**Product**
A tracked undercarriage with rubber pads, supplied as a right and a left unit without a cross frame.

**Who needs it and why**
- Builders of drill rigs, small cranes and carriers bolt the units to their own chassis.
- Their machines cross mud and rubble, then paved yards that bare steel would damage.

**Volume**
- 100 pairs a year.

**Load and travel**
- Payload: 20 t on the pair.
- At least 3 km/h at work and 4.2 km/h in transit on level ground.
- Climb a 50% grade loaded, and hold there with the supply shut off.
- Turn on the spot, loaded, on dry concrete.
- Mean ground pressure, loaded: at most 130 kPa over the track's outline.
- Survive a stone caught in the track.

**Size and mass**
- Each unit: at most 4.8 m long and 1.0 m high.
- Width over everything, fitted: at most 2.2 m.
- Mass of the pair: at most 7 t.

**Chassis**
- Side faces 979 mm apart.
- Two bolt patterns a side, centres 1,850 mm apart, each with eight M24 bolts: two rows 260 mm apart, 140 mm steps.
- The chassis plates' lower edge is 48 mm below the lower row.
- From 260 mm behind the rear pattern's centre, the chassis is at most 700 mm wide.

**Supply**
- Hydraulic only: 220 l/min a side at up to 350 bar, with a case return and a pilot line.
- ISO 8434-1 connections: M36x2 (work), M22x1.5 (return), M14x1.5 (pilot).

**Environment and service**
- Outdoors, −20 to 50 °C, in rain, mud and grit.
- One damaged pad can be changed on site with hand tools.
- Track tension can be set on site with hand tools.

The designer's answer:

**What the tracks must pull**

I size at the limits: 20 t of payload and 7 t of undercarriage, or 265 kN. A 50% grade takes 118 kN. With 8% rolling resistance the total is 137 kN, or 69 kN a side.

Turning on the spot is harder. With 3.22 m of level track, friction of 0.7 and a 1,465 mm gauge, the scrubbing moment is 0.7 × 265 × 3.22 / 4 = 149 kN m. That asks 102 kN a side, about 112 kN with rolling resistance. The climb therefore sets the lasting torque and the turn sets the peak.

**A chain whose ground surface comes off in pieces**

A one-piece rubber belt is quiet and light, but one deep cut scraps it. Pads bonded to the shoes mean unbolting the shoe. I choose a steel chain with triple-grouser shoes and a separate pad on each, held by four M16 studs. The nuts sit 197 mm from the chain's middle, well outside the links, where a spanner reaches them.

Each pad is natural rubber moulded over a 4.76 mm steel plate that lies on the middle grouser. The studs' collars bear on the shoe, so the nuts don't pull against rubber.

Pitch is 190 mm, with 47 links a side. Shoes are 440 mm wide. Counting only the length under the rollers plus one pitch, 2.64 m, the pressure is 265 / (2 × 2.64 × 0.44) = 114 kPa.

The pins turn in greased bushings behind polyurethane seals. Two master pins join lengths of 15 and 32 links. The bushings there are shorter, so the chain's ends slide apart once a master pin is pressed out.

**Torque through one drum**

The sprocket has 21 teeth at half the chain's pitch, so a bushing lies in every second gap. As 21 is odd, the bushings change gaps each turn and wear is shared. One turn moves the track 1,995 mm, an effective radius of 317.5 mm.

A 170 cm³ motor gives 947 N m at 350 bar. A single planetary stage with 13 and 89 teeth multiplies that by 7.8, to about 7 kN m, where the climb needs 22 kN m. Two stages sharing one 89-tooth ring give 43.6 : 1. At 92% efficiency that is 38 kN m, or 120 kN of pull. At 230 bar it is 25 kN m, or 79 kN.

The second stage has four planets 84 mm wide. Its sun carries 4.5 kN m at rated torque on a 38 mm radius, so each mesh takes 30 kN. Three planets would take 39 kN each.

The ring gear is also the drum's wall. A fixed ductile-iron spindle carries the motor inside and two taper roller bearings outside, one on each side of the sprocket's middle plane. This keeps the motor short of the chassis: the cover's screw heads leave 781 mm between the units. The motor's spring-applied brake holds 600 N m, which is 26 kN m at the sprocket.

**Tension, and the stone in the track**

A rigid screw adjuster would pass a jammed stone's full force into chain and bearings. I put a grease cylinder in series with a preloaded coil spring. In reverse the idler takes twice the chain's pull, 157 kN at rated torque, and the spring should stay still up to there.

The coil is 54 mm bar, 270 mm across, with 13 active coils. At 0.64 to 0.66 kN/mm, its 249 mm of fitted compression gives 159 to 164 kN. It yields 55 mm, to about 200 kN, before a stop tube takes the rest. The 80 mm piston sees 480 bar at the drive's peak. The valve lies behind a round cover in the outer wall.

**A beam built round the spring**

The spring decides the beam. Its seats are 272 mm across and must pass above the rollers and under the top plate. An open-bottomed box of S355 plate, 380 mm wide, does this: 9.53 mm top and walls, and two 80 × 25 mm rails below.

If a quarter of the weight, 66 kN, stands on the idler 820 mm ahead of the front mount, the beam bends by 54 kN m. Its section modulus is about 1,360 cm³, so the stress is 40 MPa. The front is weaker, because the idler turns in a slot there. A 19 mm cap plate and a 38 mm web stiffen that fork.

Eight rollers at 350 mm share 133 kN a side, 17 kN each. Two skids of wear steel carry the top run; they need no seals or bearings, unlike carrier rollers. A pair of guards between rollers 4 and 5 keeps a hanging chain in line.

**Where the chassis sits**

Each mounting plate is 28 mm thick and tapped M24. Below it a ledge has a 27 mm wide land, 48 mm below the lower row. The chassis stands on it while the bolts go in, and its weight stays there if they loosen. The stand-offs behind each plate stop 50 mm above the ledge, so rain and mud fall out.

**Processes for 200 frames and 9,400 links**

- **Frame:** 200 a year suits laser- and plasma-cut plate and sawn bar, MAG-welded. The drive's seat, mounting faces and ledges are machined after welding, since heat moves them.
- **Castings:** spindle, hub, drum cover, sprocket, idler, carriers and roller collars are sand-cast with 2 to 3 mm of stock on machined faces and 1 to 2° of draft.
- **Chain:** 9,400 links of each hand and as many shoes justify forging dies, with 5° of draft.
- **Pads:** core plates are stamped, studs cold-headed and rubber compression-moulded.
- **Gears:** suns and planets are 16MnCr5, hobbed and case-hardened. The ring is 42CrMo4, shaped and induction-hardened.

Motor, bearings, face seals, hoses and screws are bought.

**Hoses**

Two work lines, a drain and a pilot line run inside the shroud to a port plate at a notch in the motor cover. The machine's hoses couple there, so nobody opens the cover to fit them. The drain leaves from the motor's upper port, which keeps the case full.

**Assembly and service**

Weld, machine and paint the frame. Build the gearbox on the bench, bolt it to the drive plate, then add the motor. Slide the preloaded spring pack in from the front on two cradle bars, followed by the idler. Bolt up the rollers, fit hoses, covers and skids, then wrap the chain and press in the master pins. The shoe nuts of the ground run go in first, because the guards cover the links' windows.

**Check against the brief**

- **Payload 20 t:** to be tested. The beam sees 40 MPa in the case above, but at the fork, with 62 kN up and 40 kN across, I estimate 240 to 260 MPa in S355. The full 66 kN would add up to 7%.
- **Mass 7 t:** the planning figure is 5.4 t, but adding up the groups gives about 6.0 t. Met on either estimate; to be weighed.
- **Length 4.8 m:** met, about 4.30 m, and 4.35 m with the idler fully out.
- **Height 1.0 m:** met, 884 mm.
- **Width 2.2 m:** met, 1,975 mm over the drums.
- **Chassis and its 700 mm rear:** met, with faces 979 mm apart, eight M24 holes in each pattern at 1,850 mm centres, and 40 mm free on each side at the rear.
- **Speed:** met, 3.4 and 4.8 km/h against 3 and 4.2, at 95% volumetric efficiency; the fast range has 70% of the torque.
- **50% climb:** met, 69 kN needed against 79 kN lasting.
- **Holding there:** met, 59 kN needed against 82 kN from each brake.
- **Turn on dry concrete:** not shown, as 112 kN against a peak of 120 kN rests on assumed friction and efficiency. The reversing track's idler takes 2 × 112 = 224 kN, which pushes its recoil onto the stop at 200 kN and slackens the chain. The spring must change, as described below. Then to be tested, from a standstill and for tooth jump.
- **Ground pressure 130 kPa:** met, 114 kPa.
- **Caught stone:** 55 mm of recoil; to be tested.
- **Supply and connections:** met, the motor runs on 220 l/min at up to 350 bar, and the port plate carries M36x2, M22x1.5 and M14x1.5 couplings to ISO 8434-1.
- **Pad change and track tension on site:** met, with a spanner and a hand grease gun.
- **Weather, mud, −20 to 50 °C:** face seals, labyrinth lips and drain gaps are there; to be tested.
- **100 pairs a year:** the processes suit it; not costed.

The weakest part is the recoil spring. Its coils reach about 970 MPa at the stop, with no reserve beyond some 100,000 full strokes, and the beam has no room for a wider coil. Its preload is also barely above the rated reverse load. Both stay open. A spring that holds still at 224 kN needs thicker bar and more coils, with the bulkhead moved back to make room, and its stress and life must be worked out before release. For that the buyer must say how many turns on the spot it has to last, which the brief leaves out.

design.py (build123d, millimetres) builds the pieces and their assembly, and ends with product, the parts list, where each made piece names the folder of its shop programs. Its other words: bodies: what moves as one, the first standing still; joins: how the copies of a body hold; joints: a tree, each at 0 in the pose drawn; flexible: thin and springy; stops: copies that meet at the end of a range; loops: pins that close a linkage; couples: gears, screws, belts and cables; springs: their two ends; cables: drawn only; order: each copy with the way it comes from, and how far; show: about six seconds of the product at work; part_of: the larger machine; carries: the load of its use; yearly: how many are made in a year; spec: the ratings, loads, sizes and flows of such a product; drives: what moves each axis; tools: tool points with their payload; tolerances: datums, sizes and fits that matter, by piece. Part 1 of 4:

FILE: design.py
"""Steel crawler undercarriage with bolt-on rubber pads: a right and a left unit that bolt under a machine of 20 t.

Each unit is laid out in its own frame: x from the sprocket's axis forward to the idler, y across from the chain's
middle, z up from the floor. unit() turns that frame into the product's, in which +y is forward and +x is to the right.
"""
from functools import cache
from math import acos, asin, atan2, ceil, cos, degrees, dist, hypot, pi, radians, sin, sqrt, tan

from build123d import *


# ---- Layout
RIGHT, LEFT = 1, -1  # also the sign of y that points inboard
SIDES = (RIGHT, LEFT)
SIDE_NAME = {RIGHT: "right", LEFT: "left"}
PAYLOAD = 20000  # kg
GAUGE = 1465
SPROCKET_Z, IDLER_Z = 450, 430
TOP_RUN_Z = 780  # pins on the skids
SKID_X = (1200, 2340)
ROLLERS, ROLLER_X0, ROLLER_STEP = 8, 620, 350
ROLLER_X = [ROLLER_X0 + k * ROLLER_STEP for k in range(ROLLERS)]
GROUND_RUN_X, TOP_RUN_X = (40, 3260), (900, 2650)  # where the chain runs level
GROUND_PIN_X = {RIGHT: 1751, LEFT: 1806}
DRUM_ANGLE = 158
TRAVEL = 1140
PIN_SWING = (-6, 45)  # degrees that a link folds out and in
SHOW, SHOW_STEP = [(0, 0), (950, 950), (760, 1140), (950, 950), (0, 0)], 47.5

# ---- Chain. A link's frame: its pin at the origin, its bushing at x = PITCH, z toward the shoe
PITCH, LINKS = 190, 47
RAIL, SHOE_FACE, EAR_R = 60, 45, 42
LINK_IN, LINK_MID, LINK_OUT, EAR_GAP = 38, 60.5, 83, 1.5  # across, from the chain's middle; side thrust closes the gap, and the ears bear on each other
PIN_BOSS_D, PIN_BOSS_FACE = 68, 98
LINK_STOCK, FORGE_DRAFT = 2, 5
PIN_D, PIN_L, BUSHING_D, BUSHING_L, PIN_PLAY = 37, 200, 59, 128, 0.4
MASTER_PINS = (7, 39)  # they join the chain's two lengths
MASTER_BUSHING_L = 2 * LINK_MID - EAR_GAP  # flush with its links, so that the ends slide into each other
CHAIN_PRESS = 0.09
SEAL_D, SEAL_FLOOR = 60.5, 71  # the bushing's end enters this seat and shields the seal
NUT_SEAT, WINDOW_END, WINDOW_TOP = 22, 45, -26
SHOE_BOLT, SHOE_BOLT_L, SHOE_BOLT_HOLE, TRACK_NUT = 20, 55, 21, (36, 18)
SHOE_BOLTS = [(64, 64), (126, 57)]  # x, y on each link
SHOE_W, SHOE_T, SHOE_HEEL, SHOE_KNEE = 440, 9, 4, 178
GROUSER_X, GROUSER_H, GROUSER_FOOT, GROUSER_TIP = (20, 95, 170), 20, 18, 10
LIP_R, LIP_T, LIP_ANGLE = 42.5, 6.5, 30
NOTCH_X, NOTCH_W = 181, 52
SHOE_TOP = SHOE_FACE + SHOE_T
GROUSER_TOP = SHOE_TOP + GROUSER_H
PAD_X, PAD_L, PAD_H, PAD_SHOULDER, PAD_BEVEL = 97, 144, 50, 82, (18, 32)
PAD_CORNER, PAD_EDGE = 3, 8  # radii at the foot, and round the bevels
PAD_RECESS, PAD_RECESS_LEAN, PAD_DRAFT = (37, 84), 4, 1.5  # room for the bolt heads, from the chain's middle
TREAD_H, TREAD_W, TREAD_FLANK, TREAD_STEP, TREAD_Y, TREAD_BOSS = 2, 20, 4.5, 30, (38, 176), (62, 38, 14)
STUD, STUD_X, STUD_Y, STUD_L, STUD_HOLE = 16, (60, 130), 197, 35, 17.5
STUD_COLLAR_D, STUD_COLLAR_H, STUD_PILOT_D, STUD_PILOT_H = 26, GROUSER_H, 18, 3.5
CORE_L, CORE_W, CORE_R, CORE_T, CORE_WINDOW, CORE_WINDOW_Y = 424, 120, 6, 4.76, (32, 78, 3), 138
GROUND_RUN_Z = SHOE_TOP + PAD_H

# ---- Sprocket: a bushing lies in every second gap
SPROCKET_TEETH = 21
SPROCKET_R = PITCH / 2 / sin(2 * pi / SPROCKET_TEETH)
TOOTH_TIP, TOOTH_W, SEAT_R, FLANK_ANGLE = 14, 68, 31, 30  # the teeth guide the links with 4 of play each way
SPROCKET_RIM_R, SPROCKET_WEB = 270, (-4, 14)
SPROCKET_BOLTS, SPROCKET_BOLT_R, SPROCKET_BORE = 24, 242, 446  # the bore passes over the painted drum
TRAVEL_PER_DEGREE = PITCH * SPROCKET_TEETH / 2 / 360
CAST_DRAFT, CAST_STOCK = 2, 3

# ---- Final drive. Its frame: z along the sprocket's axis, outboard from the chain's middle
DRUM_D, DRUM_FACE, DRUM_CHAMFER = 440, 255, 4
DRUM_SCREWS, DRUM_SCREW_R, DRUM_SCREW_L, DRUM_SCREW_SEAT, DRUM_NOTCH_W = 20, 205, 200, 241, 25
PLUG_R, PLUG_ANGLES, PLUG, PLUG_PITCH, PLUG_SEAT_D, PLUG_SEAT = 168, (0, 90, 180), 22, 1.5, 28, 5.5
PLUG_HEAD_D, PLUG_RING_T = 27, 1.5
SILL_BREAK_L, SILL_BREAK_R = 23, 2.5  # the break on each notch's sill, and the radius at which it runs out
DRUM_DOWELS, DRUM_DOWEL, POST_DOWEL, DOWEL_L, DOWEL_PRESS, DOWEL_PLAY = 4, 16, 20, 40, 0.03, 0.1  # they carry the torque
RING_Z, RING_BORE, SPIGOT_D, SPIGOT_BORE, SPIGOT_H, SPIGOT_PLAY = (68, 232), 346, 372, 348, 5, 0.25
RING_SEAL_D, RING_SEAL_CORD, RING_GROOVE_W, RING_GROOVE_H = 380, 3.5, 5, 2.7
COVER_FLOOR, THRUST_PAD_D, THRUST_PAD_T, THRUST_PAD_Z, OIL_HOLE = 238, 100, 8, 235.5, 14
HUB_FLANGE_D, HUB_FLANGE_Z = 522, -30  # the flange stays within the teeth's width
HUB_BACK, HUB_BOSS_D, HUB_BOSS_Z, HUB_POCKET_Z = -52, 296, 39, -8
LIP_LAP, LIP_GAP, HUB_LIP_D = 8, 1.5, 358  # outside each face seal a lip of the turning housing overlaps the still one
BEARING_ID, BEARING_OD, BEARING_W = 196.85, 254, 28.575  # taper roller bearing L540049/L540010
CONE_SEAT_D, CUP_SEAT_D = BEARING_ID - 0.08, BEARING_OD - 0.09  # the cones slide, the turning cups are pressed
BEARING_Z, HUB_SHOULDER_Z, HUB_SHOULDER_D, CONE_SHOULDER_D = -37, 10, 238, 216
DRIVE_SEAL_D, DRIVE_SEAL_ID, DRIVE_SEAL_GROOVE_D, DRIVE_SEAL_H = 306, 270, 232, 16
FLANGE_D, FLANGE_Z = 340, (-104, -54)  # the spindle's flange, within the lathe's swing
FRAME_SPIGOT_D, SPINDLE_BACK, SPINDLE_NOSE = 264, -128, 59
FRAME_SCREWS, FRAME_SCREW_R = 30, 152
NUT_THREAD, NUT_PITCH, NUT_OD, NUT_H, NUT_HOLE = 190, 3, 226, 18, 8
NUT_Z = HUB_SHOULDER_Z + BEARING_W
NUT_LOCK, NUT_DOG, LOCK_SEAT, LOCK_SEATS, LOCK_HOLES = (8, 20), (5.5, 4), (6.5, 5), 12, 5  # diameters and lengths; a hole meets a seat every 6 degrees
MOTOR_PILOT_D, MOTOR_PILOT_L, MOTOR_ROOM_D, MOTOR_ROOM_Z = 165, 30, 158, 6
MOTOR_GROOVE_Z = SPINDLE_BACK + 10
MOTOR_SCREWS, MOTOR_SCREW_R, MOTOR_FLANGE_D, MOTOR_FLANGE_T = 4, 110, 252, 20
MOTOR_BODY_D, VALVE_BLOCK, VALVE_BLOCK_Z, DRAIN_FACE = 184, (176, 120), (-322, -245), 96
LINES = {"Work": dict(thread=36, pitch=2, bore=19, flats=46, nut=9, hose=28, end=85), "Drain": dict(thread=22, pitch=1.5, bore=12, flats=30, nut=8, hose=20, end=58),
         "Pilot": dict(thread=14, pitch=1.5, bore=6, flats=19, nut=6, hose=13, end=46)}
# Line, its nipple's end on the motor, and y and z on the port plate. The hoses bend at 200, 110 and 130 mm, and allow 120 (compact spiral), 70 and 75
HOSES = [("Drain", (29, 120, -210), (0, -210)), ("Work", (0, 100, -285), (60, -285)), ("Work", (0, -100, -285), (-60, -285)), ("Pilot", (112, 0, -265), (0, -305))]
DRAIN_PORT = HOSES[0][1]
COUPLING_TAIL, COUPLING_PLAY, NIPPLE_L, NIPPLE_GRIP = 26, 1, 16, 12
MODULE, SHIFT, BACKLASH, RING_TEETH = 4, 0.3, 0.2, 89
PRESSURE_ANGLE = radians(20)
SUN_TEETH, PLANETS, PLANET_W = {1: 13, 2: 19}, {1: 3, 2: 4}, {1: 35, 2: 84}  # by stage
STAGE_NAME = {1: "First", 2: "Second"}
PLANET_TEETH = {k: (RING_TEETH - z) // 2 for k, z in SUN_TEETH.items()}
ORBIT = {k: MODULE * (z + PLANET_TEETH[k]) / 2 for k, z in SUN_TEETH.items()}
RACE_D, NEEDLE_OD, NEEDLE_W = {1: 49.98, 2: 59.98}, {1: 58, 2: 75}, {1: 35, 2: 42}
PLANET_PIN_D, PLANET_PRESS, PIN_SHOULDER_PLAY, PIN_OILWAY, PIN_OIL_HOLE = RACE_D[1], 0.08, 0.1, 14, 5
WASHER_D, WASHER_T, WASHER_NOTCHES, WASHER_NOTCH_W, PLANET_PLAY = {1: 72, 2: 92}, 0.91, 4, 10, 0.48
SUN_WASHER_D, SUN_WASHER_T, SUN_WASHER_SEAT, SUN_PLAY, SUN_SPLINE_D, SUN_SPLINE_L = 68, 3.04, 2, 0.5, 82, 21
CARRIER_D, POST_R, PLATE_T = {1: 300, 2: 336}, {1: 118, 2: 142}, {1: 9.53, 2: 12.7}
POST_D, POST_SPAN, POST_CLEAR, POST_CORNER, POST_DRAFT = 52, (112, 164), 3, 6, 1.2  # the first stage's posts are round; the second's fill the room between the planets
POST_SCREWS, BOSS_D, BOSS_H = {1: [(0, 0)], 2: [(6, -25), (6, 25)]}, {k: d + 2 for k, d in WASHER_D.items()}, 2
POST_THREAD_L, DRUM_THREAD_L, SPINDLE_THREAD_L = 24, 35, 23
CARRIER_Z, CARRIER_T = {1: 175.8, 2: 59}, {1: 12, 2: 16}
CARRIER_GAP = {k: w + 2 * WASHER_T + PLANET_PLAY for k, w in PLANET_W.items()}
PLATE_BORE, CARRIER_HUB_D, CARRIER_HUB_H = {1: 70, 2: 116}, 110, 12
THRUST_RING_D, THRUST_RING_T = 150, 1.52
SPLINE_PILOT_D = 154  # centres the second carrier
SPLINE_MODULE, SPLINE_TEETH, SPLINE_Z, SPLINE_NECK_D, SPLINE_NECK_W, CARRIER_BORE = 5, 28, (8, 39), 126, 12, 50  # second carrier in the spindle
INPUT_MODULE, INPUT_TEETH, INPUT_Z, INPUT_D, SUN_BORE = 2, 18, (-44, -6), 30, 42  # sun shaft in the motor
REDUCTION = (1 + RING_TEETH / SUN_TEETH[1]) * (1 + RING_TEETH / SUN_TEETH[2]) - 1

# ---- Rollers and idler, along their axes from the middle
ROLLER_D, ROLLER_FLANGE_D, ROLLER_WAIST_D, ROLLER_TREAD = 140, 172, 110, (36, 85)
ROLLER_CHAMBER_D, ROLLER_SPIGOT, ROLLER_BEVEL, ROLLER_PLUG_Z = 76, (84, 5), (11.5, 7), 19
ROLLER_Z = GROUND_RUN_Z + RAIL + ROLLER_D / 2
ROLLER = dict(shaft=45, bore=58, seal=94, boss=108, chamber=34, end=102, pin=10, dowel=65, pin_z=148, ring_z=131, length=168)
IDLER = dict(shaft=65, bore=78, seal=114, boss=128, chamber=12, end=85, pin=16, dowel=120, pin_z=148, ring_z=120, length=174)
SEAL_DEPTH, SEAL_W, SEAL_GAP, END_PLAY, JOURNAL_PLAY = 12, 10, 2, 0.5, 0.08
BUSH_PRESS, BUSH_FLANGE, OIL_GROOVE = 0.09, 6, (6.35, 1.5)
LEAD_IN, WHEEL_PLUG, WHEEL_PLUG_PITCH, WHEEL_PLUG_L = 1.5, 12, 1.5, 10
OILWAY_X, OILWAY_Z, OILWAY_D = 19, IDLER["end"] - LIP_LAP + SEAL_GAP, 6  # in the idler's shaft, from each end to the thrust face
CORD, GROOVE_DEPTH, GROOVE_W = 2.5, 2, 3.15
COLLAR_TOP, COLLAR_FOOT, COLLAR_L, COLLAR_R, COLLAR_PARTING = 33, 9, 150, 37, 122
COLLAR_BOLT_X, COLLAR_BOLT_Z, SPOT_D = 56, 146, 34
IDLER_D, IDLER_FLANGE_D, IDLER_FLANGE_W, IDLER_RIM_D, IDLER_HUB_D, IDLER_WEB = 488, 532, 66, 446, 150, 20
IDLER_CHAMBER_D = 120
IDLER_HOLES, IDLER_HOLE_R, IDLER_HOLE = 12, 160, 7  # to hold it on the mill, as it is too large for the lathe
IDLER_PLAY = 0.1  # between tread and rails
BLOCK_H, BLOCK_HEAD, BLOCK_TAIL, BLOCK_ARM, BLOCK_OUT, BLOCK_CHAMFER = 130, 80, 290, 120, 178, 10
BLOCK_POCKET, BLOCK_POCKET_X = (150, 90, 39), -165
BLOCK_THREAD_L, PISTON_THREAD_L = 28, 26
YOKE_T, YOKE_H, YOKE_SCREWS, YOKE_SOCKET = 60, 120, (148, 38), (60, 15)

# ---- Tensioner, along x from the spring's front seat
TENSIONER_RISE = 12  # over the idler's axis, which keeps the spring 8 clear of the rollers
TENSIONER_Z = IDLER_Z + TENSIONER_RISE
# In reverse the idler takes twice the chain's pull: 157 kN at rated torque, and 210 kN when the pads slip. The spring gives 165 kN fitted and 201 kN at the stop,
# where the stop tube takes the rest. Its coils then work between 795 and 970 MPa (corrected), which the shot-peened bar bears for 100 000 full strokes.
SPRING_X, SPRING_L, SPRING_FREE, SPRING_D, SPRING_WIRE, SPRING_COILS = 2400, 921, 1170, 270, 54, 13
SEAT_T, SEAT_PILOT_D, SEAT_PILOT_L, SEAT_SPIGOT_D, SEAT_SPIGOT_L = 25, SPRING_D - 2 * SPRING_WIRE - 4, 30, 110, 20
SEAT_D, SEAT_CHAMFER = SPRING_D + 2, 4
CRADLE_D, CRADLE_ANGLE, CRADLE_PLAY = 20, 55, 1  # two bars under the seats' rims
PEG, PEG_R, PEG_OUT, PEG_HOLE = 16, 90, 15, 20  # keeps the grease valve behind its cover
ROD, ROD_PITCH, ROD_L, ROD_DEPTH, ROD_THREAD_L = 36, 3, SPRING_L + 120, 50, 70
STOP_TUBE_D, STOP_TUBE_WALL, RECOIL = 140, 4, 55
BASE_BOSS_D, BASE_BOSS_L, BASE_SPIGOT_L, GREASE_HOLE = 120, 114, 40, 8
VALVE_Z, VALVE_SEAT, VALVE, VALVE_PITCH, VALVE_L, VALVE_SEAL = 65, 57, 16, 1.5, 18, (24, 16.7, 1.5)
BARREL_D, BARREL_BORE, BARREL_L, PISTON_L, PISTON_D = 109, 80, 383, 490, 79.6  # 480 bar at the drive's peak
WIPER_GROOVE = (90, 372, 6)  # diameter, from the end, width
PISTON_LIP_D, PISTON_GROOVE, GUIDE_GROOVES = 72, (65, 6, 14), [(77, 32, 25), (77, 130, 25)]

# ---- Frame
BEAM_X, BEAM_HALF, BEAM_TOP, WALL_T, CORNER_STEP = (520, 3560), 190, 597, 9.53, 6
EDGE_BREAK = 0.5  # on the cut edges that a hand meets
RAIL_Y, RAIL_T, RAIL_EDGE, RAIL_Z = (124, 204), 25, 2, ROLLER_Z + COLLAR_TOP
WALL_Z = (RAIL_Z + RAIL_T, BEAM_TOP - WALL_T)
WALL_IN = BEAM_HALF - WALL_T
FORK_X, FORK_HALF, FORK_R, CAP_X, CAP_HALF, CAP_T = 3090, 96, 80, 2980, 165, 19.05
END_T, END_Z, END_OUT = 19.05, (215, 615), 198
END_X = BEAM_X[0] - END_T
HOSE_NOTCH_X, HOSE_NOTCH_HALF = 310, 105
DRIVE_PLATE_T, DRIVE_PLATE_R, DRIVE_SEAT_T, DRIVE_SEAT_D = 31.75, 262, 25.4, 350
SHROUD_R, SHROUD_END, SHROUD_T, SHROUD_W = 250, 158, 7.94, 206
SHROUD_Y = -FLANGE_Z[0] + DRIVE_SEAT_T
COVER_Z = -SHROUD_Y - SHROUD_W
COVER_T, COVER_GAP, LUG_T, LUG_W, LUG_HOLE, LUG_ANGLES, LUG_BACK = 4.76, 2, 12.7, 44, 22, (85, 180, 275), 35
PORT_PLATE_X, PORT_PLATE, GUSSET_TOE = 345, (196, 260), 40
BULKHEAD_T, ROLLER_ROOM = 38.1, (118, 40)
BULKHEAD_X = SPRING_X - SPRING_L - SEAT_T - BULKHEAD_T
DIAPHRAGM_X, DIAPHRAGM_HOLE, WELD_CLIP = (790, 1140, 2540), SEAT_D + 3, 15
RIB_T, RIB_W, RIB_KNEE, RIB_TOE = 19.05, 65, 100, 20
FORK_WEB_X, FORK_WEB_T = 2902, 38.1
GUIDE_X, GUIDE_W, GUIDE_T, GUIDE_PLAY = FORK_WEB_X + FORK_WEB_T, 55, 30, 3
MOUNT_L, MOUNT_H, MOUNT_T, MOUNT_STEP, MOUNT_ROWS, MOUNT_BOLT, MOUNT_SINK = 560, 350, 28, 140, 260, 24, 28
MOUNT_X = (BEAM_X[0] + MOUNT_L / 2, 2650)  # the rear plate and its ledge back the end plate's fingers
STANDOFF_X, STANDOFF_W, STANDOFF_T, LEDGE_W, LEDGE_T, LEDGE_STOCK = 250, 40, 25, 80, 25, 3
MOUNT_Z = WALL_Z[0] + LEDGE_T
DRAIN_GAP = 50  # under each stand-off, for the rain and mud that fall in behind a mounting plate
STANDOFF_Z = (MOUNT_Z + DRAIN_GAP, WALL_Z[1])
BENT_T, BEND_R = 9.53, 19
BRACKET_L, BRACKET_W, BRACKET_T, BRACKET_R, BRACKET_ANGLE = 310, 184, 12.7, 28, 66
SKID_L, SKID_W, SKID_T, SKID_RAMP, SKID_SCREW_X = 190, 170, 25, 50, 40
BRACKET_H = TOP_RUN_Z - RAIL - SKID_T - BEAM_TOP
GUARD_X, GUARD_L, GUARD_Y, GUARD_H, GUARD_LEGS, GUARD_LAND = (ROLLER_X[3] + ROLLER_X[4]) / 2, 186, 106, 180, (55, 92), 25
ACCESS_X, ACCESS_D, ACCESS_EAR, ACCESS_HOLE, ACCESS_SCREW_Z = SPRING_X + VALVE_Z, 160, 40, 110, 78
NAME_PLATE_AT, NAME_PLATE, NAME_PLATE_T, NAME_PLATE_EDGE = (890, 435), (240, 135), 1.9, 8

# ---- Standard parts
HEX_HEAD = {10: (16, 6.4), 16: (24, 10), 20: (30, 12.5)}  # across flats, height
HEX_NUT, THIN_NUT_H = {16: (24, 14.8), 36: (55, 31)}, 18
CAP_HEAD = {14: (21, 12), 16: (24, 14)}  # diameter, key
CAP_SEAT = (26, 22)  # counterbore for an M16 head
CLEARANCE = {4: 4.5, 10: 11, 12: 13.5, 14: 15.5, 16: 17.5}
COARSE = {4: 0.7, 8: 1.25, 10: 1.5, 12: 1.75, 14: 2, 16: 2, 20: 2.5, 24: 3}
SINK_D = 27  # for an M12 countersunk head
DRILL_POINT, TWIST_POINT = tan(radians(20)), tan(radians(31))  # depth of a carbide drill's and a twist drill's point per mm of radius


# ---- Sketches
def shape(corners, plane=Plane.XY):
    """A face through corners (x, y), or (x, y, radius) where one is rounded."""
    spots = [Vector(c[0], c[1]) for c in corners]
    bends = []
    for k, corner in enumerate(corners):
        back, ahead = ((spots[j] - spots[k]).normalized() for j in (k - 1, (k + 1) % len(spots)))
        half, r = acos(max(-1, back.dot(ahead))) / 2, corner[2] if len(corner) > 2 else 0
        crown = spots[k] + (back + ahead).normalized() * (r / sin(half) - r) if r else None
        bends.append((spots[k] + back * (r / tan(half)), crown, spots[k] + ahead * (r / tan(half))))
    edges = []
    for (a, crown, b), following in zip(bends, bends[1:] + bends[:1]):
        if crown is not None:
            edges.append(Edge.make_three_point_arc(a, crown, b))
        if (following[0] - b).length > 1e-6:
            edges.append(Edge.make_line(b, following[0]))
    face = Face(Wire(edges))
    return plane * (face if face.normal_at().Z > 0 else -face)


def section(corners):
    """A half section (radius, z) to revolve about z."""
    return shape(corners, Plane.XZ)


def polar(r, angle):
    return r * cos(radians(angle)), r * sin(radians(angle))


def circle_of(r, count, first=0):
    return [polar(r, first + k * 360 / count) for k in range(count)]


def drilling(d, depth, pitch=0, point=DRILL_POINT):
    """The half section of a blind hole from z = 0 down. With a pitch it is tapped so deep, and drilled three pitches further."""
    core, floor = (d - pitch) / 2, depth + 3 * pitch
    steps = [(d / 2, -depth), (core, -depth)] if pitch else []
    return section([(0, 0), (d / 2, 0), *steps, (core, -floor), (0, -floor - core * point)])


def blind_hole(d, depth, pitch=0, point=DRILL_POINT):
    return Solid.revolve(drilling(d, depth, pitch, point), 360, Axis.Z)


def dowel_hole(d, depth):
    """Reamed so deep from z = 0 down, in a hole that is drilled a little further."""
    core, floor = (round(d) - 0.5) / 2, depth + 3
    return Solid.revolve(section([(0, 0), (d / 2, 0), (d / 2, -depth), (core, -depth), (core, -floor), (0, -floor - core * DRILL_POINT)]), 360, Axis.Z)


def flank(module, teeth, shift, thicker, low, high):
    """Points (radius, degrees from the tooth's middle) up an involute flank of 20 degrees."""
    pitch_r = module * teeth / 2
    base, involute = pitch_r * cos(PRESSURE_ANGLE), lambda a: tan(a) - a
    half = (pi * module / 2 + 2 * shift * module * tan(PRESSURE_ANGLE) + thicker) / (2 * pitch_r) + involute(PRESSURE_ANGLE)
    low = max(low, base)
    return [(r, degrees(half - involute(acos(base / r)))) for r in (low + (high - low) * (k / 6) ** 1.5 for k in range(7))]


def root_fillet(module, teeth, shift):
    """Points as for a flank, along the curve that the hob's rounded tip leaves below it."""
    pitch_r, tip = module * teeth / 2, 0.2 * module
    sunk = (1.25 - shift) * module - tip
    offset = (pi * module + BACKLASH) / 4 - (1.25 * module - tip) * tan(PRESSURE_ANGLE) - tip / cos(PRESSURE_ANGLE)
    for normal in map(radians, (0, 25, 42, 54, 62, 66)):
        x, y = sunk * tan(normal) + tip * sin(normal), pitch_r - sunk - tip * cos(normal)
        yield hypot(x, y), degrees(pi / teeth - atan2(x, y) + (sunk * tan(normal) - offset) / pitch_r)


def toothed(module, teeth, shift=0, socket=0):
    """A gear's outline, a tooth on +x. With socket (its backlash): the hole that takes such teeth."""
    if socket:
        side = flank(module, teeth, shift, socket, socket_r(module, teeth, shift), tip_r(module, teeth, shift) + module / 4)
        foot = [(socket_r(module, teeth, shift), side[0][1])]
    else:
        foot = list(root_fillet(module, teeth, shift))
        side = flank(module, teeth, shift, -BACKLASH / 2, foot[-1][0] + 0.1 * module, tip_r(module, teeth, shift))
    (root, toe), step, edges = foot[0], 360 / teeth, []
    for middle in (k * step for k in range(teeth)):
        at = lambda r, a: Vector(polar(r, middle + a))
        edges += [Edge.make_three_point_arc(*(at(side[-1][0], way * side[-1][1]) for way in (-1, 0, 1))), Edge.make_three_point_arc(*(at(root, a) for a in (toe, step / 2, step - toe)))]
        for way in (1, -1):
            edges.append(Edge.make_spline([at(r, way * a) for r, a in side]))
            if side[0][0] > root + 1e-6:
                edges.append(Edge.make_spline([at(r, way * a) for r, a in (*foot, side[0])]))
    face = Face(Wire(edges))
    return face if face.normal_at().Z > 0 else -face


def tip_r(module, teeth, shift=0):
    return module * (teeth / 2 + 1 + shift)


def socket_r(module, teeth, shift=0):
    return module * (teeth / 2 - 0.8 + shift)


def teardrop_slope(r, end):
    """Degrees by which the flanks of a teardrop round the sprocket's axis close in toward the end plate."""
    return degrees(asin(r / hypot(END_X, end)) - atan2(end, END_X))


def teardrop(r, end, inset=0, front=END_X):
    """Corners of a teardrop of radius r that is 2 x end wide at the end plate."""
    slope, r = radians(teardrop_slope(r, end)), r - inset
    half = lambda x: r / cos(slope) - x * tan(slope)
    return [(front, half(front)), (-r, half(-r), r), (-r, -half(-r), r), (front, -half(front))]


# ---- Chain, shoes and pads
def link_half(toward):
    """One half of a link seen from the side, with stock on rail and shoe face: round the pin (toward = 1) or the bushing (-1)."""
    top, bottom, finger = SHOE_FACE + LINK_STOCK, -RAIL - LINK_STOCK, PITCH - WINDOW_END
    corners = [(finger, top, 4), (34, top, 10), (22, EAR_R, 10), (-EAR_R, EAR_R, EAR_R - 1), (-EAR_R, -12, EAR_R - 1), (-10, bottom, 12),
               (finger + 5, bottom, 5), (finger - 13, -30, 6), (finger - 27, -20, 8), (finger - 17, 10, 8), (finger, NUT_SEAT + 3, 4)]
    return [(PITCH / 2 + toward * (x - PITCH / 2), z, r) for x, z, r in corners]


def link_window(stock=0):
    x0, x1, arch = WINDOW_END + stock, PITCH - WINDOW_END - stock, 23
    return [(x0, NUT_SEAT - stock, 4), (x0, 0, 12), (x0 + arch, WINDOW_TOP + stock, 12), (x1 - arch, WINDOW_TOP + stock, 12), (x1, 0, 12), (x1, NUT_SEAT - stock, 4)]


@cache
def link_forging(hand):
    """The offset body, parted between its two ears, with the boss that grips the pin. hand: the sign of y on which it lies."""
    inner, outer = (Plane.XZ.offset(-hand * (LINK_MID + way * EAR_GAP / 2)) for way in (-1, 1))
    depth, boss, height = LINK_OUT - LINK_MID - EAR_GAP / 2, PIN_BOSS_D / 2, PIN_BOSS_FACE - LINK_OUT
    with BuildPart() as forging:
        extrude(shape(link_half(1), inner), EAR_GAP, dir=(0, hand, 0))
        extrude(shape(link_half(-1), inner), EAR_GAP, dir=(0, hand, 0), mode=Mode.INTERSECT)
        for face, way in ((shape(link_half(1), outer), hand), (shape(link_half(-1), inner), -hand)):
            extrude(face if face.normal_at().Y * way > 0 else -face, depth, taper=FORGE_DRAFT)
        with Locations(Pos(0, hand * LINK_OUT) * Rot(-90 * hand, 0, 0)):
            add(Solid.revolve(section([(0, -1), (boss + 4, -1), (boss, 3), (boss - height * tan(radians(FORGE_DRAFT)), height), (0, height)]), 360, Axis.Z))
    return forging.part


def make_link(hand):
    with BuildPart() as link:
        add(link_forging(hand))
        split(bisect_by=Plane.XY.offset(SHOE_FACE), keep=Keep.BOTTOM)
        split(bisect_by=Plane.XY.offset(-RAIL), keep=Keep.TOP)
        extrude(shape(link_window(), Plane.XZ), LINK_OUT, both=True, mode=Mode.SUBTRACT)
        with BuildSketch(Plane.XZ):
            Circle(PIN_D / 2)
            with Locations((PITCH, 0)):
                Circle(BUSHING_D / 2)
        extrude(amount=PIN_BOSS_FACE, both=True, mode=Mode.SUBTRACT)
        with BuildSketch(Plane.XZ):
            Circle(SEAL_D / 2)
        extrude(amount=SEAL_FLOOR, both=True, mode=Mode.SUBTRACT)
        with BuildSketch(Plane.XY.offset(NUT_SEAT - 1)):
            with Locations([(x, hand * y) for x, y in SHOE_BOLTS]):
                Circle(SHOE_BOLT_HOLE / 2)
        extrude(amount=SHOE_FACE, mode=Mode.SUBTRACT)
    return link.part


def make_left_link():
    return make_link(1)


def make_right_link():
    return make_link(-1)


def chamfered_ring(inner, outer, z0, z1, c):
    """Corners of a ring's half section with its edges broken; a solid round if inner is 0."""
    bore = [(inner + c, z1), (inner, z1 - c), (inner, z0 + c), (inner + c, z0)] if inner else [(0, z1), (0, z0)]
    return [(outer - c, z0), (outer, z0 + c), (outer, z1 - c), (outer - c, z1), *bore]


def make_track_pin():
    with BuildPart() as pin:
        revolve(section(chamfered_ring(0, (PIN_D + CHAIN_PRESS) / 2, -PIN_L / 2, PIN_L / 2, 2)))
    return pin.part


def make_master_pin():
    """A dimple in each end marks it, and centres the drift that opens the chain."""
    with BuildPart() as pin:
        revolve(section(chamfered_ring(0, (PIN_D + CHAIN_PRESS) / 2, -PIN_L / 2, PIN_L / 2, 2)))
        with Locations(Pos(0, 0, PIN_L / 2), Pos(0, 0, -PIN_L / 2) * Rot(180, 0, 0)):
            add(blind_hole(10, 3), mode=Mode.SUBTRACT)
    return pin.part


def make_bushing(length=BUSHING_L):
    with BuildPart() as bushing:
        revolve(section(chamfered_ring((PIN_D + PIN_PLAY) / 2, (BUSHING_D + CHAIN_PRESS) / 2, -length / 2, length / 2, 1)))
    return bushing.part


def make_master_bushing():
    return make_bushing(MASTER_BUSHING_L)


def make_track_seal(bushing_l):
    """Keeps in the grease with which pin and bushing are put together. It is drawn squeezed, by 3."""
    outer, width = SEAL_D / 2, SEAL_FLOOR - bushing_l / 2
    with BuildPart() as seal:
        revolve(section([(PIN_D / 2 + 3, 0), (PIN_D / 2 + 8, 0), (outer, 3), (outer, width), (PIN_D / 2 + 3, width)]))
    return seal.part


def shoe_underside():
    """From the heel to the tip of the lip, which curls round the bushing and under the next shoe."""
    inner, sweep = LIP_R - LIP_T, tan(radians(LIP_ANGLE / 2))
    tip = lambda r: (PITCH + r * sin(radians(LIP_ANGLE)), r * cos(radians(LIP_ANGLE)))
    return [(SHOE_HEEL, SHOE_FACE), (SHOE_KNEE, SHOE_FACE, 4), (PITCH - 3, inner, 5), (PITCH + inner * sweep, inner, inner - 2), tip(inner), tip(LIP_R)]


@cache
def shoe_forging():
    lean = tan(radians(FORGE_DRAFT))
    grousers = [c for x in GROUSER_X[::-1] for c in ((x + GROUSER_FOOT / 2, SHOE_TOP, 3), (x + GROUSER_TIP / 2, GROUSER_TOP, 2),
                                                      (x - GROUSER_TIP / 2, GROUSER_TOP, 2), (x - GROUSER_FOOT / 2, SHOE_TOP, 3))]
    lip = [(PITCH + LIP_R * tan(radians(LIP_ANGLE / 2)), LIP_R, 28), (PITCH + 1, LIP_R, 4)]
    grousers[0] = (GROUSER_X[-1] + GROUSER_FOOT / 2, SHOE_TOP, 12)
    low, high = 0, GROUSER_TOP + 5
    with BuildPart() as forging:
        extrude(shape([*shoe_underside(), *lip, *grousers, (SHOE_HEEL + SHOE_T * lean, SHOE_TOP, 2)], Plane.XZ), SHOE_W, both=True)
        ends = [(way * (SHOE_W / 2 - (z - SHOE_TOP) * lean), z) for way, z in ((1, low), (1, high), (-1, high), (-1, low))]
        extrude(shape(ends, Plane.YZ), 2 * PITCH, mode=Mode.INTERSECT)
        for y in (-LINK_MID, LINK_MID):  # notches for the links' ears
            notch = [(NOTCH_X, y - NOTCH_W / 2, 6), (2 * PITCH, y - NOTCH_W / 2), (2 * PITCH, y + NOTCH_W / 2), (NOTCH_X, y + NOTCH_W / 2, 6)]
            extrude(shape(notch, Plane.XY.offset(LIP_R / 2)), GROUSER_TOP - LIP_R / 2, taper=-FORGE_DRAFT, mode=Mode.SUBTRACT)
    return forging.part


def shoe_bolt_spots():
    return [(x, way * y) for x, y in SHOE_BOLTS for way in (1, -1)]


def stud_spots():
    return [(x, way * STUD_Y) for x in STUD_X for way in (1, -1)]


def make_shoe():
    with BuildPart() as shoe:
        add(shoe_forging())
        with Locations(shoe_bolt_spots()):
            Hole(SHOE_BOLT_HOLE / 2)
        with Locations(stud_spots()):
            Hole(STUD_HOLE / 2)
    return shoe.part


def core_window_spots():
    return [(x, way * CORE_WINDOW_Y) for x in STUD_X for way in (1, -1)]


def make_core_plate():
    """Lies on the middle grouser from end to end, and on the pad's ribs to either side of it; the rubber keys through its windows into the outer ribs."""
    with BuildPart() as plate:
        with BuildSketch():
            with Locations((GROUSER_X[1], 0)):
                RectangleRounded(CORE_W, CORE_L, CORE_R)
            with Locations(stud_spots()):
                Circle(STUD_PILOT_D / 2 + 0.1, mode=Mode.SUBTRACT)
            with Locations(core_window_spots()):
                RectangleRounded(*CORE_WINDOW, mode=Mode.SUBTRACT)
        extrude(amount=CORE_T)
    return plate.part


def stud_section(shank=STUD):
    top = STUD_COLLAR_H + STUD_PILOT_H
    return [(0, -STUD_L), (shank / 2 - 1, -STUD_L), (shank / 2, 1 - STUD_L), (shank / 2, 0), (STUD_COLLAR_D / 2, 0), (STUD_COLLAR_D / 2, STUD_COLLAR_H),
            (STUD_PILOT_D / 2, STUD_COLLAR_H), (STUD_PILOT_D / 2, top), (0, top)]


def make_pad_stud():
    """Its collar bears on the shoe, so that the nut doesn't pull against rubber."""
    with BuildPart() as stud:
        revolve(section(stud_section()))
    return stud.part


@cache
def pad_core():
    """The plate with its studs, as it lies in the pad."""
    with BuildPart() as core:
        with Locations((0, 0, GROUSER_TOP)):
            add(make_core_plate())
        with Locations([(x, y, SHOE_TOP) for x, y in stud_spots()]):
            add(make_pad_stud())
            Cylinder(STUD_PILOT_D / 2 + 0.1, CORE_T + STUD_COLLAR_H, align=(Align.CENTER, Align.CENTER, Align.MIN))
    return core.part


def rounded_frustum(foot, top, r, crowned=False):
    """Between two level rectangles (x0, x1, y0, y1, z). Its sloping edges are rounded, and those round its top if it is crowned."""
    with BuildPart() as frustum:
        for k, plane, mode in ((0, Plane.XZ, Mode.ADD), (2, Plane.YZ, Mode.INTERSECT)):
            extrude(shape([(foot[k], foot[-1]), (foot[k + 1], foot[-1]), (top[k + 1], top[-1]), (top[k], top[-1])], plane), SHOE_W, both=True, mode=mode)
        fillet(frustum.edges().filter_by_position(Axis.Z, foot[-1] + 1, top[-1] + (1 if crowned else -1)), r)
    return frustum.part


@cache
def pad_body():
    crown, lean, rib_gap, (inner, outer) = GROUND_RUN_Z - TREAD_H, tan(radians(PAD_DRAFT)), 0.5, PAD_RECESS
    bevelled = lambda z: [size / 2 - bevel * (z - PAD_SHOULDER) / (crown - PAD_SHOULDER) for size, bevel in zip((PAD_L, SHOE_W), PAD_BEVEL)]
    levels = [(PAD_X - x, PAD_X + x, -y, y, z) for z in (SHOE_TOP, crown) for x, y in [bevelled(z)]]
    ribs = [((PAD_RECESS_LEAN - inner, inner - PAD_RECESS_LEAN), (-inner, inner)),
            *[((way * (outer + PAD_RECESS_LEAN), way * (SHOE_W / 2 - rib_gap - GROUSER_H * lean)), (way * outer, way * (SHOE_W / 2 - rib_gap))) for way in (1, -1)]]
    along, across, tip = TREAD_BOSS
    diamond = shape([(PAD_X + along, 0, tip), (PAD_X, across, tip), (PAD_X - along, 0, tip), (PAD_X, -across, tip)], Plane.XY.offset(crown))
    with BuildPart() as pad:
        with BuildSketch(Plane.XY.offset(GROUSER_TOP)):
            with Locations((PAD_X, 0)):
                RectangleRounded(PAD_L, SHOE_W, PAD_CORNER)
        extrude(amount=crown - GROUSER_TOP, taper=PAD_DRAFT)
        add(rounded_frustum(*levels, PAD_EDGE, crowned=True), mode=Mode.INTERSECT)
        for back, front in zip(GROUSER_X, GROUSER_X[1:]):  # ribs that stand on the shoe between the grousers
            for foot, root in ribs:
                ends = (GROUSER_FOOT / 2 + 2.5, foot, SHOE_TOP), (GROUSER_TIP / 2 + rib_gap, root, GROUSER_TOP)
                add(rounded_frustum(*[(back + half, front - half, *sorted(span), z) for half, span, z in ends], PAD_CORNER))
        short = [(i * TREAD_STEP, j * sum(TREAD_Y) / 2, TREAD_Y[1] - TREAD_Y[0]) for i in (1, -1) for j in (1, -1)]
        for x, y, length in [*short, (0, 0, 2 * TREAD_Y[1])]:  # bars of the tread
            for z, inset in ((crown, 0), (GROUND_RUN_Z, 2 * TREAD_FLANK)):
                with BuildSketch(Plane.XY.offset(z)):
                    with Locations((PAD_X + x, y)):
                        SlotOverall(length - inset, TREAD_W - inset, rotation=90)
            loft(ruled=True)
        extrude(diamond, TREAD_H, taper=degrees(atan2(TREAD_FLANK, TREAD_H)))
    return pad.part


def make_pad():
    with BuildPart() as pad:
        add(pad_body())
        add(pad_core(), mode=Mode.SUBTRACT)
    return pad.part


# ---- Sprocket and final drive
def sprocket_outline(inset):
    """Teeth with round seats and straight flanks, a gap on +x."""
    step, seat, tip, slope = 360 / SPROCKET_TEETH, SEAT_R + inset, SPROCKET_R + TOOTH_TIP - inset, radians(FLANK_ANGLE)
    apex = SPROCKET_R - seat / sin(slope)
    side = degrees(slope - asin(apex * sin(slope) / tip))
    return [c for a in (k * step for k in range(SPROCKET_TEETH))
            for c in ((*polar(tip, a - side), 4), (*polar(apex, a), seat), (*polar(tip, a + side), 4))]


@cache
def sprocket_casting():
    lean, half = tan(radians(CAST_DRAFT)), TOOTH_W / 2
    web0, web1, bore = SPROCKET_WEB[0] - CAST_STOCK, SPROCKET_WEB[1] + CAST_STOCK, SPROCKET_BORE / 2 - CAST_STOCK
    with BuildPart() as casting:
        for way in (1, -1):
            loft([shape(sprocket_outline(0)), shape(sprocket_outline(half * lean), Plane.XY.offset(way * half))], ruled=True)
        revolve(section([(0, -half), (SPROCKET_RIM_R + 8, -half), (SPROCKET_RIM_R, web0, 4), (bore + 0.5, web0), (bore, 0), (bore + 0.5, web1),
                         (SPROCKET_RIM_R, web1, 4), (SPROCKET_RIM_R + 8, half), (0, half)]), mode=Mode.SUBTRACT)
    return casting.part


def make_sprocket():
    seat, r = SPROCKET_RIM_R - 5, SPROCKET_BORE / 2
    with BuildPart() as sprocket:
        add(sprocket_casting())
        revolve(section([(0, -TOOTH_W), (seat, -TOOTH_W), (seat, SPROCKET_WEB[0]), (r + 1, SPROCKET_WEB[0]), (r, SPROCKET_WEB[0] + 1), (r, SPROCKET_WEB[1]),
                         (seat, SPROCKET_WEB[1]), (seat, TOOTH_W), (0, TOOTH_W)]), mode=Mode.SUBTRACT)
        with PolarLocations(SPROCKET_BOLT_R, SPROCKET_BOLTS):
            Hole(CLEARANCE[16] / 2)
    return sprocket.part


def spindle_section():
    """What the lathe leaves, but for the seal's groove."""
    seat, thread, spigot, pilot, minor = CONE_SEAT_D / 2, NUT_THREAD / 2, (FRAME_SPIGOT_D - SPIGOT_PLAY) / 2, MOTOR_PILOT_D / 2, socket_r(SPLINE_MODULE, SPLINE_TEETH) - 0.5
    mouth = SPLINE_PILOT_D / 2
    return [(pilot + 1.5, SPINDLE_BACK), (spigot - 1, SPINDLE_BACK), (spigot, SPINDLE_BACK + 1), (spigot, FLANGE_Z[0]), (FLANGE_D / 2 - 1, FLANGE_Z[0]),
            (FLANGE_D / 2, FLANGE_Z[0] + 1), (FLANGE_D / 2, FLANGE_Z[1] - 1), (FLANGE_D / 2 - 1, FLANGE_Z[1]), (CONE_SHOULDER_D / 2, FLANGE_Z[1]),
            (CONE_SHOULDER_D / 2, BEARING_Z), (seat, BEARING_Z), (seat, NUT_Z - 5), (seat - 1, NUT_Z - 4), (thread - 2.5, NUT_Z - 4), (thread - 2.5, NUT_Z + 2),
            (thread, NUT_Z + 2), (thread, SPINDLE_NOSE - 2), (thread - 2, SPINDLE_NOSE), (mouth, SPINDLE_NOSE), (mouth, SPLINE_Z[1] + 2), (minor, SPLINE_Z[1] + 2), (minor, MOTOR_ROOM_Z - 10),
            (MOTOR_ROOM_D / 2 - 1, MOTOR_ROOM_Z - 20), (MOTOR_ROOM_D / 2 - 1, SPINDLE_BACK + MOTOR_PILOT_L), (pilot, SPINDLE_BACK + MOTOR_PILOT_L), (pilot, SPINDLE_BACK + 3)]


def spindle_core():
    """Leaves the motor's room as cast, and stock in the spline's bore; its prints stand out at both ends."""
    room, neck = MOTOR_ROOM_D / 2, socket_r(SPLINE_MODULE, SPLINE_TEETH) - 0.5 - CAST_STOCK
    return [(0, SPINDLE_BACK - 40), (room - 3, SPINDLE_BACK - 40), (room, SPINDLE_BACK), (room, MOTOR_ROOM_Z - 10, 6), (neck, MOTOR_ROOM_Z + 2), (neck, SPINDLE_NOSE),
            (neck - 3, SPINDLE_NOSE + 40), (0, SPINDLE_NOSE + 40)]


def seal_groove():
    """As cast in the spindle's flange; its outer wall is then bored."""
    inner, outer, top, floor = DRIVE_SEAL_GROOVE_D / 2, DRIVE_SEAL_D / 2 - CAST_STOCK, FLANGE_Z[1] + CAST_STOCK, FLANGE_Z[1] - DRIVE_SEAL_H
    return [(outer, top), (outer - 1, floor, 3), (inner + 1, floor, 3), (inner, top)]


def seal_lead_in():
    return [(DRIVE_SEAL_D / 2 + LEAD_IN, FLANGE_Z[1]), (DRIVE_SEAL_D / 2, FLANGE_Z[1] - LEAD_IN)]


def make_spindle():
    """Stands still: it carries the motor inside, the bearings outside, and holds the second carrier by a spline."""
    with BuildPart() as spindle:
        revolve(section(spindle_section()))
        for corners in (spindle_core(), seal_groove()):
            revolve(section(corners), mode=Mode.SUBTRACT)
        with BuildSketch(Plane.XY.offset(FLANGE_Z[1])):
            Circle(DRIVE_SEAL_D / 2)
            Circle(DRIVE_SEAL_ID / 2, mode=Mode.SUBTRACT)
        extrude(amount=SEAL_GAP / 2 - DRIVE_SEAL_H, mode=Mode.SUBTRACT)
        revolve(section([*seal_lead_in(), (DRIVE_SEAL_D / 2, FLANGE_Z[1])]), mode=Mode.SUBTRACT)
        extrude(toothed(SPLINE_MODULE, SPLINE_TEETH, socket=0.1), SPINDLE_NOSE, both=True, mode=Mode.SUBTRACT)
        for z, spots in ((FLANGE_Z[0], circle_of(FRAME_SCREW_R, FRAME_SCREWS)), (SPINDLE_BACK, circle_of(MOTOR_SCREW_R, MOTOR_SCREWS, 45))):
            with Locations([Pos(x, y, z) * Rot(180, 0, 0) for x, y in spots]):
                add(blind_hole(16, SPINDLE_THREAD_L, COARSE[16]), mode=Mode.SUBTRACT)
        with PolarLocations(NUT_THREAD / 2, LOCK_SEATS):
            with Locations(Pos(0, 0, NUT_Z + NUT_H / 2) * Rot(0, 90, 0)):
                add(blind_hole(*LOCK_SEAT, point=TWIST_POINT), mode=Mode.SUBTRACT)
    return spindle.part


@cache
def hub_casting():
    lean, s, face = tan(radians(CAST_DRAFT)), CAST_STOCK, SPROCKET_WEB[0] + CAST_STOCK
    top, boss, back = RING_Z[0] + SPIGOT_H + s, HUB_BOSS_Z + s, HUB_BACK - LIP_LAP - s
    with BuildPart() as casting:
        revolve(section([(HUB_SHOULDER_D / 2 - s - 3, HUB_FLANGE_Z), (HUB_SHOULDER_D / 2 - s - 1, back), (HUB_LIP_D / 2, back), (HUB_LIP_D / 2 + 12, HUB_FLANGE_Z), (HUB_FLANGE_D / 2, HUB_FLANGE_Z),
                         (HUB_FLANGE_D / 2 - (face - HUB_FLANGE_Z) * lean, face), (SPROCKET_BORE / 2 + s + 1, face, 3), (DRUM_D / 2 + s, top), (SPIGOT_BORE / 2 + 2, top), (SPIGOT_BORE / 2 - 1, HUB_POCKET_Z, 8),
                         (HUB_BOSS_D / 2 + 2, HUB_POCKET_Z, 8), (HUB_BOSS_D / 2, boss), (HUB_SHOULDER_D / 2 - s, boss)]))
    return casting.part


def drum_dowel_spots():
    return circle_of(DRUM_SCREW_R, DRUM_DOWELS, 180 / DRUM_SCREWS)


def make_hub():
    seat, seal, spigot, top = CUP_SEAT_D / 2, DRIVE_SEAL_D / 2, (SPIGOT_D - SPIGOT_PLAY) / 2, RING_Z[0] + SPIGOT_H
    pilot, lip, far = (SPROCKET_BORE - SPIGOT_PLAY) / 2, FLANGE_D / 2 + LIP_GAP, HUB_FLANGE_D
    with BuildPart() as hub:
        add(hub_casting())
        revolve(section([(0, -far), (far, -far), (far, HUB_BACK - LIP_LAP), (lip, HUB_BACK - LIP_LAP), (lip, HUB_BACK), (seal + LEAD_IN, HUB_BACK),
                         (seal, HUB_BACK + LEAD_IN), (seal, BEARING_Z), (seat + 1, BEARING_Z), (seat, BEARING_Z + 1), (seat, BEARING_Z + BEARING_W),
                         (HUB_SHOULDER_D / 2, BEARING_Z + BEARING_W), (HUB_SHOULDER_D / 2, HUB_SHOULDER_Z), (seat, HUB_SHOULDER_Z), (seat, HUB_BOSS_Z - 1), (seat + 1, HUB_BOSS_Z),
                         (HUB_BOSS_D / 2 + 5, HUB_BOSS_Z), (HUB_BOSS_D / 2 + 5, top), (spigot - 1, top), (spigot, top - 1), (spigot, RING_Z[0]), (DRUM_D / 2, RING_Z[0]),
                         (DRUM_D / 2, SPROCKET_WEB[1]), (pilot, SPROCKET_WEB[1]), (pilot, SPROCKET_WEB[0]), (far, SPROCKET_WEB[0]), (far, far), (0, far)]), mode=Mode.SUBTRACT)
        with PolarLocations(SPROCKET_BOLT_R, SPROCKET_BOLTS):
            Hole(16 / 2)
        with Locations([(x, y, RING_Z[0]) for x, y in circle_of(DRUM_SCREW_R, DRUM_SCREWS)]):
            add(blind_hole(14, DRUM_THREAD_L, COARSE[14]), mode=Mode.SUBTRACT)
        with Locations([(x, y, RING_Z[0]) for x, y in drum_dowel_spots()]):
            add(dowel_hole(DRUM_DOWEL - DOWEL_PRESS, DOWEL_L / 2), mode=Mode.SUBTRACT)
    return hub.part

def make_ring_gear():
    """The drum. Both stages run in its teeth."""
    with BuildPart() as ring:
        with BuildSketch(Plane.XY.offset(RING_Z[0])):
            Circle(DRUM_D / 2)
            add(toothed(MODULE, RING_TEETH, -SHIFT, socket=BACKLASH), mode=Mode.SUBTRACT)
            with PolarLocations(DRUM_SCREW_R, DRUM_SCREWS):
                Circle(CLEARANCE[14] / 2, mode=Mode.SUBTRACT)
        extrude(amount=RING_Z[1] - RING_Z[0])
        for z, way in zip(RING_Z, (1, -1)):
            with BuildSketch(Plane.XY.offset(z)):
                Circle(SPIGOT_D / 2)
            extrude(amount=way * (SPIGOT_H + 1), mode=Mode.SUBTRACT)
            with BuildSketch(Plane.XY.offset(z)):
                Circle(RING_SEAL_D / 2 + RING_SEAL_CORD)
                Circle(RING_SEAL_D / 2 + RING_SEAL_CORD - RING_GROOVE_W, mode=Mode.SUBTRACT)
            extrude(amount=way * RING_GROOVE_H, mode=Mode.SUBTRACT)
        with Locations([Pos(x, y, RING_Z[0]) * Rot(180, 0, 0) for x, y in drum_dowel_spots()]):
            add(dowel_hole(DRUM_DOWEL + DOWEL_PLAY, DOWEL_L / 2 + 2), mode=Mode.SUBTRACT)
    return ring.part


def cover_dish(stock=0):
    """Corners of the drum cover's inside, which stays as cast."""
    low = RING_Z[1] - SPIGOT_H - stock
    return [(SPIGOT_BORE / 2 + 4, COVER_FLOOR, 3), (SPIGOT_BORE / 2 + 4 + (COVER_FLOOR - low) * tan(radians(10)), low)]


def make_drum_cover():
    spigot, low, r = (SPIGOT_D - SPIGOT_PLAY) / 2, RING_Z[1] - SPIGOT_H, DRUM_D / 2
    seat = THRUST_PAD_Z + THRUST_PAD_T
    with BuildPart() as cover:
        revolve(section([(0, DRUM_FACE), (0, seat), (THRUST_PAD_D / 2, seat), (THRUST_PAD_D / 2, COVER_FLOOR), *cover_dish(),
                         (spigot - 1, low), (spigot, low + 1), (spigot, RING_Z[1]), (r - 1, RING_Z[1]), (r, RING_Z[1] + 1), (r, DRUM_FACE - DRUM_CHAMFER), (r - DRUM_CHAMFER, DRUM_FACE)]))
        with BuildSketch(Plane.XY.offset(DRUM_SCREW_SEAT)):
            with PolarLocations(DRUM_SCREW_R + DRUM_NOTCH_W / 2, DRUM_SCREWS):
                SlotCenterToCenter(DRUM_NOTCH_W, DRUM_NOTCH_W)
        extrude(amount=DRUM_FACE, mode=Mode.SUBTRACT)
        chamfer(cover.edges(Select.NEW).filter_by_position(Axis.Z, DRUM_SCREW_SEAT + 1, DRUM_FACE + 1), EDGE_BREAK)
        with BuildSketch(Plane.XY.offset(DRUM_SCREW_SEAT - EDGE_BREAK)):
            with PolarLocations(r + SILL_BREAK_R, DRUM_SCREWS):
                SlotCenterToCenter(SILL_BREAK_L, 2 * SILL_BREAK_R, rotation=90)
        extrude(amount=EDGE_BREAK, taper=-45, mode=Mode.SUBTRACT)
        with PolarLocations(DRUM_SCREW_R, DRUM_SCREWS):
            Hole(CLEARANCE[14] / 2, DRUM_FACE)
        with Locations([(*polar(PLUG_R, a), DRUM_FACE) for a in PLUG_ANGLES]):  # fill, level and drain
            CounterBoreHole(PLUG / 2, PLUG_SEAT_D / 2, PLUG_SEAT, DRUM_FACE - COVER_FLOOR)
        chamfer(cover.faces().sort_by(Axis.Z)[-1].inner_wires().edges(), EDGE_BREAK)
    return cover.part


def make_thrust_pad():
    with BuildPart() as pad:
        revolve(section(chamfered_ring(0, (THRUST_PAD_D + BUSH_PRESS) / 2, 0, THRUST_PAD_T, 0.5)))
        Hole(OIL_HOLE / 2, THRUST_PAD_T)
    return pad.part


def spanner_spots():
    return circle_of((NUT_THREAD + NUT_OD) / 4, 4, 45)


def make_ring_nut():
    """Sets the bearings' preload, turned by a pin spanner; the dog of a set screw then enters a seat in the spindle."""
    with BuildPart() as nut:
        revolve(section(chamfered_ring(NUT_THREAD / 2, NUT_OD / 2, 0, NUT_H, 0.5)))
        with Locations([(x, y, NUT_H) for x, y in spanner_spots()]):
            Hole(NUT_HOLE / 2, NUT_H + 1)
        with PolarLocations(NUT_OD / 2, LOCK_HOLES):
            with Locations(Pos(0, 0, NUT_H / 2) * Rot(0, 90, 0)):
                Hole(NUT_LOCK[0] / 2, NUT_OD - NUT_THREAD)
    return nut.part


def planet_z(stage):
    return CARRIER_Z[stage] + CARRIER_T[stage] + WASHER_T + PLANET_PLAY / 2


def plate_z(stage):
    return CARRIER_Z[stage] + CARRIER_T[stage] + CARRIER_GAP[stage]


def sun_shaft_section():
    tip, spline, z0, end = tip_r(MODULE, SUN_TEETH[1], SHIFT), tip_r(INPUT_MODULE, INPUT_TEETH), planet_z(1), THRUST_PAD_Z - 0.5
    return [(0, INPUT_Z[0]), (spline - 1.5, INPUT_Z[0]), (spline, INPUT_Z[0] + 1.5), (spline, INPUT_Z[1]), (INPUT_D / 2, INPUT_Z[1] + 10), (INPUT_D / 2, z0 - 6),
            (INPUT_D / 2 + 5, z0), (tip, z0), (tip, z0 + PLANET_W[1]), (18, z0 + PLANET_W[1]), (18, end - 1), (17, end), (0, end)]


def make_sun_shaft():
    """The first sun, on the shaft that plugs into the motor."""
    with BuildPart() as shaft:
        revolve(section(sun_shaft_section()))
        for z, length, teeth in ((INPUT_Z[0], INPUT_Z[1] + 10 - INPUT_Z[0], toothed(INPUT_MODULE, INPUT_TEETH)), (planet_z(1), PLANET_W[1], toothed(MODULE, SUN_TEETH[1], SHIFT))):
            with BuildSketch(Plane.XY.offset(z)):
                Circle(CARRIER_HUB_D / 2)
                add(teeth, mode=Mode.SUBTRACT)
            extrude(amount=length, mode=Mode.SUBTRACT)
    return shaft.part


def second_sun_z():
    """Its end on the bronze washer, and its shoulder under the first carrier's hub."""
    return CARRIER_Z[2] + CARRIER_T[2] - SUN_WASHER_SEAT + SUN_WASHER_T + SUN_PLAY, CARRIER_Z[1] - CARRIER_HUB_H


def second_sun_section():
    (z0, z1), bore, tip, spline = second_sun_z(), SUN_BORE / 2, tip_r(MODULE, SUN_TEETH[2], SHIFT), SUN_SPLINE_D / 2
    shoulder, end = z1 - z0, z1 - z0 + SUN_SPLINE_L
    return [(bore, 0), (tip - 1.5, 0), (tip, 1.5), (tip, shoulder), (spline, shoulder), (spline, end - 1.5), (spline - 1.5, end), (bore, end)]


def sun_socket():
    """The first carrier's splined hole."""
    return (toothed(MODULE, SUN_TEETH[2], SHIFT, socket=0.1) & Face(Wire.make_circle(SUN_SPLINE_D / 2 + 0.3))).face()


def make_second_sun():
    """Its teeth run on, with their tips turned down, as the spline in the first carrier; the step keeps it clear of the first planets."""
    with BuildPart() as sun:
        revolve(section(second_sun_section()))
        extrude(toothed(MODULE, SUN_TEETH[2], SHIFT), second_sun_section()[-1][1], mode=Mode.INTERSECT)
    return sun.part


def make_planet(stage):
    with BuildPart() as planet:
        extrude(toothed(MODULE, PLANET_TEETH[stage], -SHIFT), PLANET_W[stage])
        Hole(NEEDLE_OD[stage] / 2)
        chamfer(planet.edges().filter_by(GeomType.CIRCLE).sort_by(SortBy.RADIUS)[:2], 0.5)
    return planet.part


def make_first_planet():
    return make_planet(1)


def make_second_planet():
    return make_planet(2)


def post_spots(stage, offsets=((0, 0),)):
    """On each post, at these offsets outward and along the carrier's rim."""
    return [tuple((Rot(0, 0, (k + 0.5) * 360 / PLANETS[stage]) * Pos(POST_R[stage] + x, y)).position)[:2] for k in range(PLANETS[stage]) for x, y in offsets]


@cache
def second_posts():
    with BuildSketch() as posts:
        Circle(POST_SPAN[1])
        Circle(POST_SPAN[0], mode=Mode.SUBTRACT)
        with PolarLocations(ORBIT[2], PLANETS[2]):
            Circle(tip_r(MODULE, PLANET_TEETH[2], -SHIFT) + POST_CLEAR, mode=Mode.SUBTRACT)
        fillet(posts.vertices(), POST_CORNER)
    return posts.sketch


def boss_spots(stage):
    """Under each planet, and under the second sun."""
    return circle_of(ORBIT[stage], PLANETS[stage]) + [(0, 0)] * (stage == 2)


def carrier_hub(stage):
    """Corners of the hub under a carrier's plate, from the axis out; z = 0 is the plate's underside."""
    if stage == 1:
        minor = socket_r(MODULE, SUN_TEETH[2], SHIFT) - 0.5
        return [(minor, -CARRIER_HUB_H), (CARRIER_HUB_D / 2 - 1, -CARRIER_HUB_H), (CARRIER_HUB_D / 2, 1 - CARRIER_HUB_H), (CARRIER_HUB_D / 2, 0)]
    tip, pilot, (z0, z1) = tip_r(SPLINE_MODULE, SPLINE_TEETH), (SPLINE_PILOT_D - JOURNAL_PLAY) / 2, (z - CARRIER_Z[2] for z in SPLINE_Z)
    return [(CARRIER_BORE / 2, z0), (tip - 2, z0), (tip, z0 + 2), (tip, z1), (SPLINE_NECK_D / 2, z1), (SPLINE_NECK_D / 2, z1 + SPLINE_NECK_W), (pilot, z1 + SPLINE_NECK_W), (pilot, 0)]


@cache
def carrier_casting(stage):
    """A plate with a hub below, and above it the posts and the bosses."""
    s, r, floor, hub = CAST_STOCK, CARRIER_D[stage] / 2, CARRIER_T[stage] - BOSS_H, carrier_hub(stage)
    wide, low, lean, post_h = max(x for x, _ in hub) + s, hub[0][1] - s, tan(radians(CAST_DRAFT)), BOSS_H + CARRIER_GAP[stage] + s
    with BuildPart() as casting:
        revolve(section([(0, low), (wide, low), (wide - (low + s) * lean, -s, 3), (r, -s), (r - (floor + s) * lean, floor, 2), (0, floor)]))
        for spots, d, height in [(boss_spots(stage), BOSS_D[stage], BOSS_H + s)] + [(post_spots(stage), POST_D, post_h)] * (stage == 1):
            with Locations([(x, y, floor) for x, y in spots]):
                add(Solid.revolve(section([(0, -1), (d / 2 + 2.2, -1), (d / 2 + 2.2, 0), (d / 2, 0, 2), (d / 2 - height * lean, height), (0, height)]), 360, Axis.Z))
        if stage == 2:
            extrude(Pos(0, 0, floor) * second_posts(), post_h, taper=POST_DRAFT)
    return casting.part
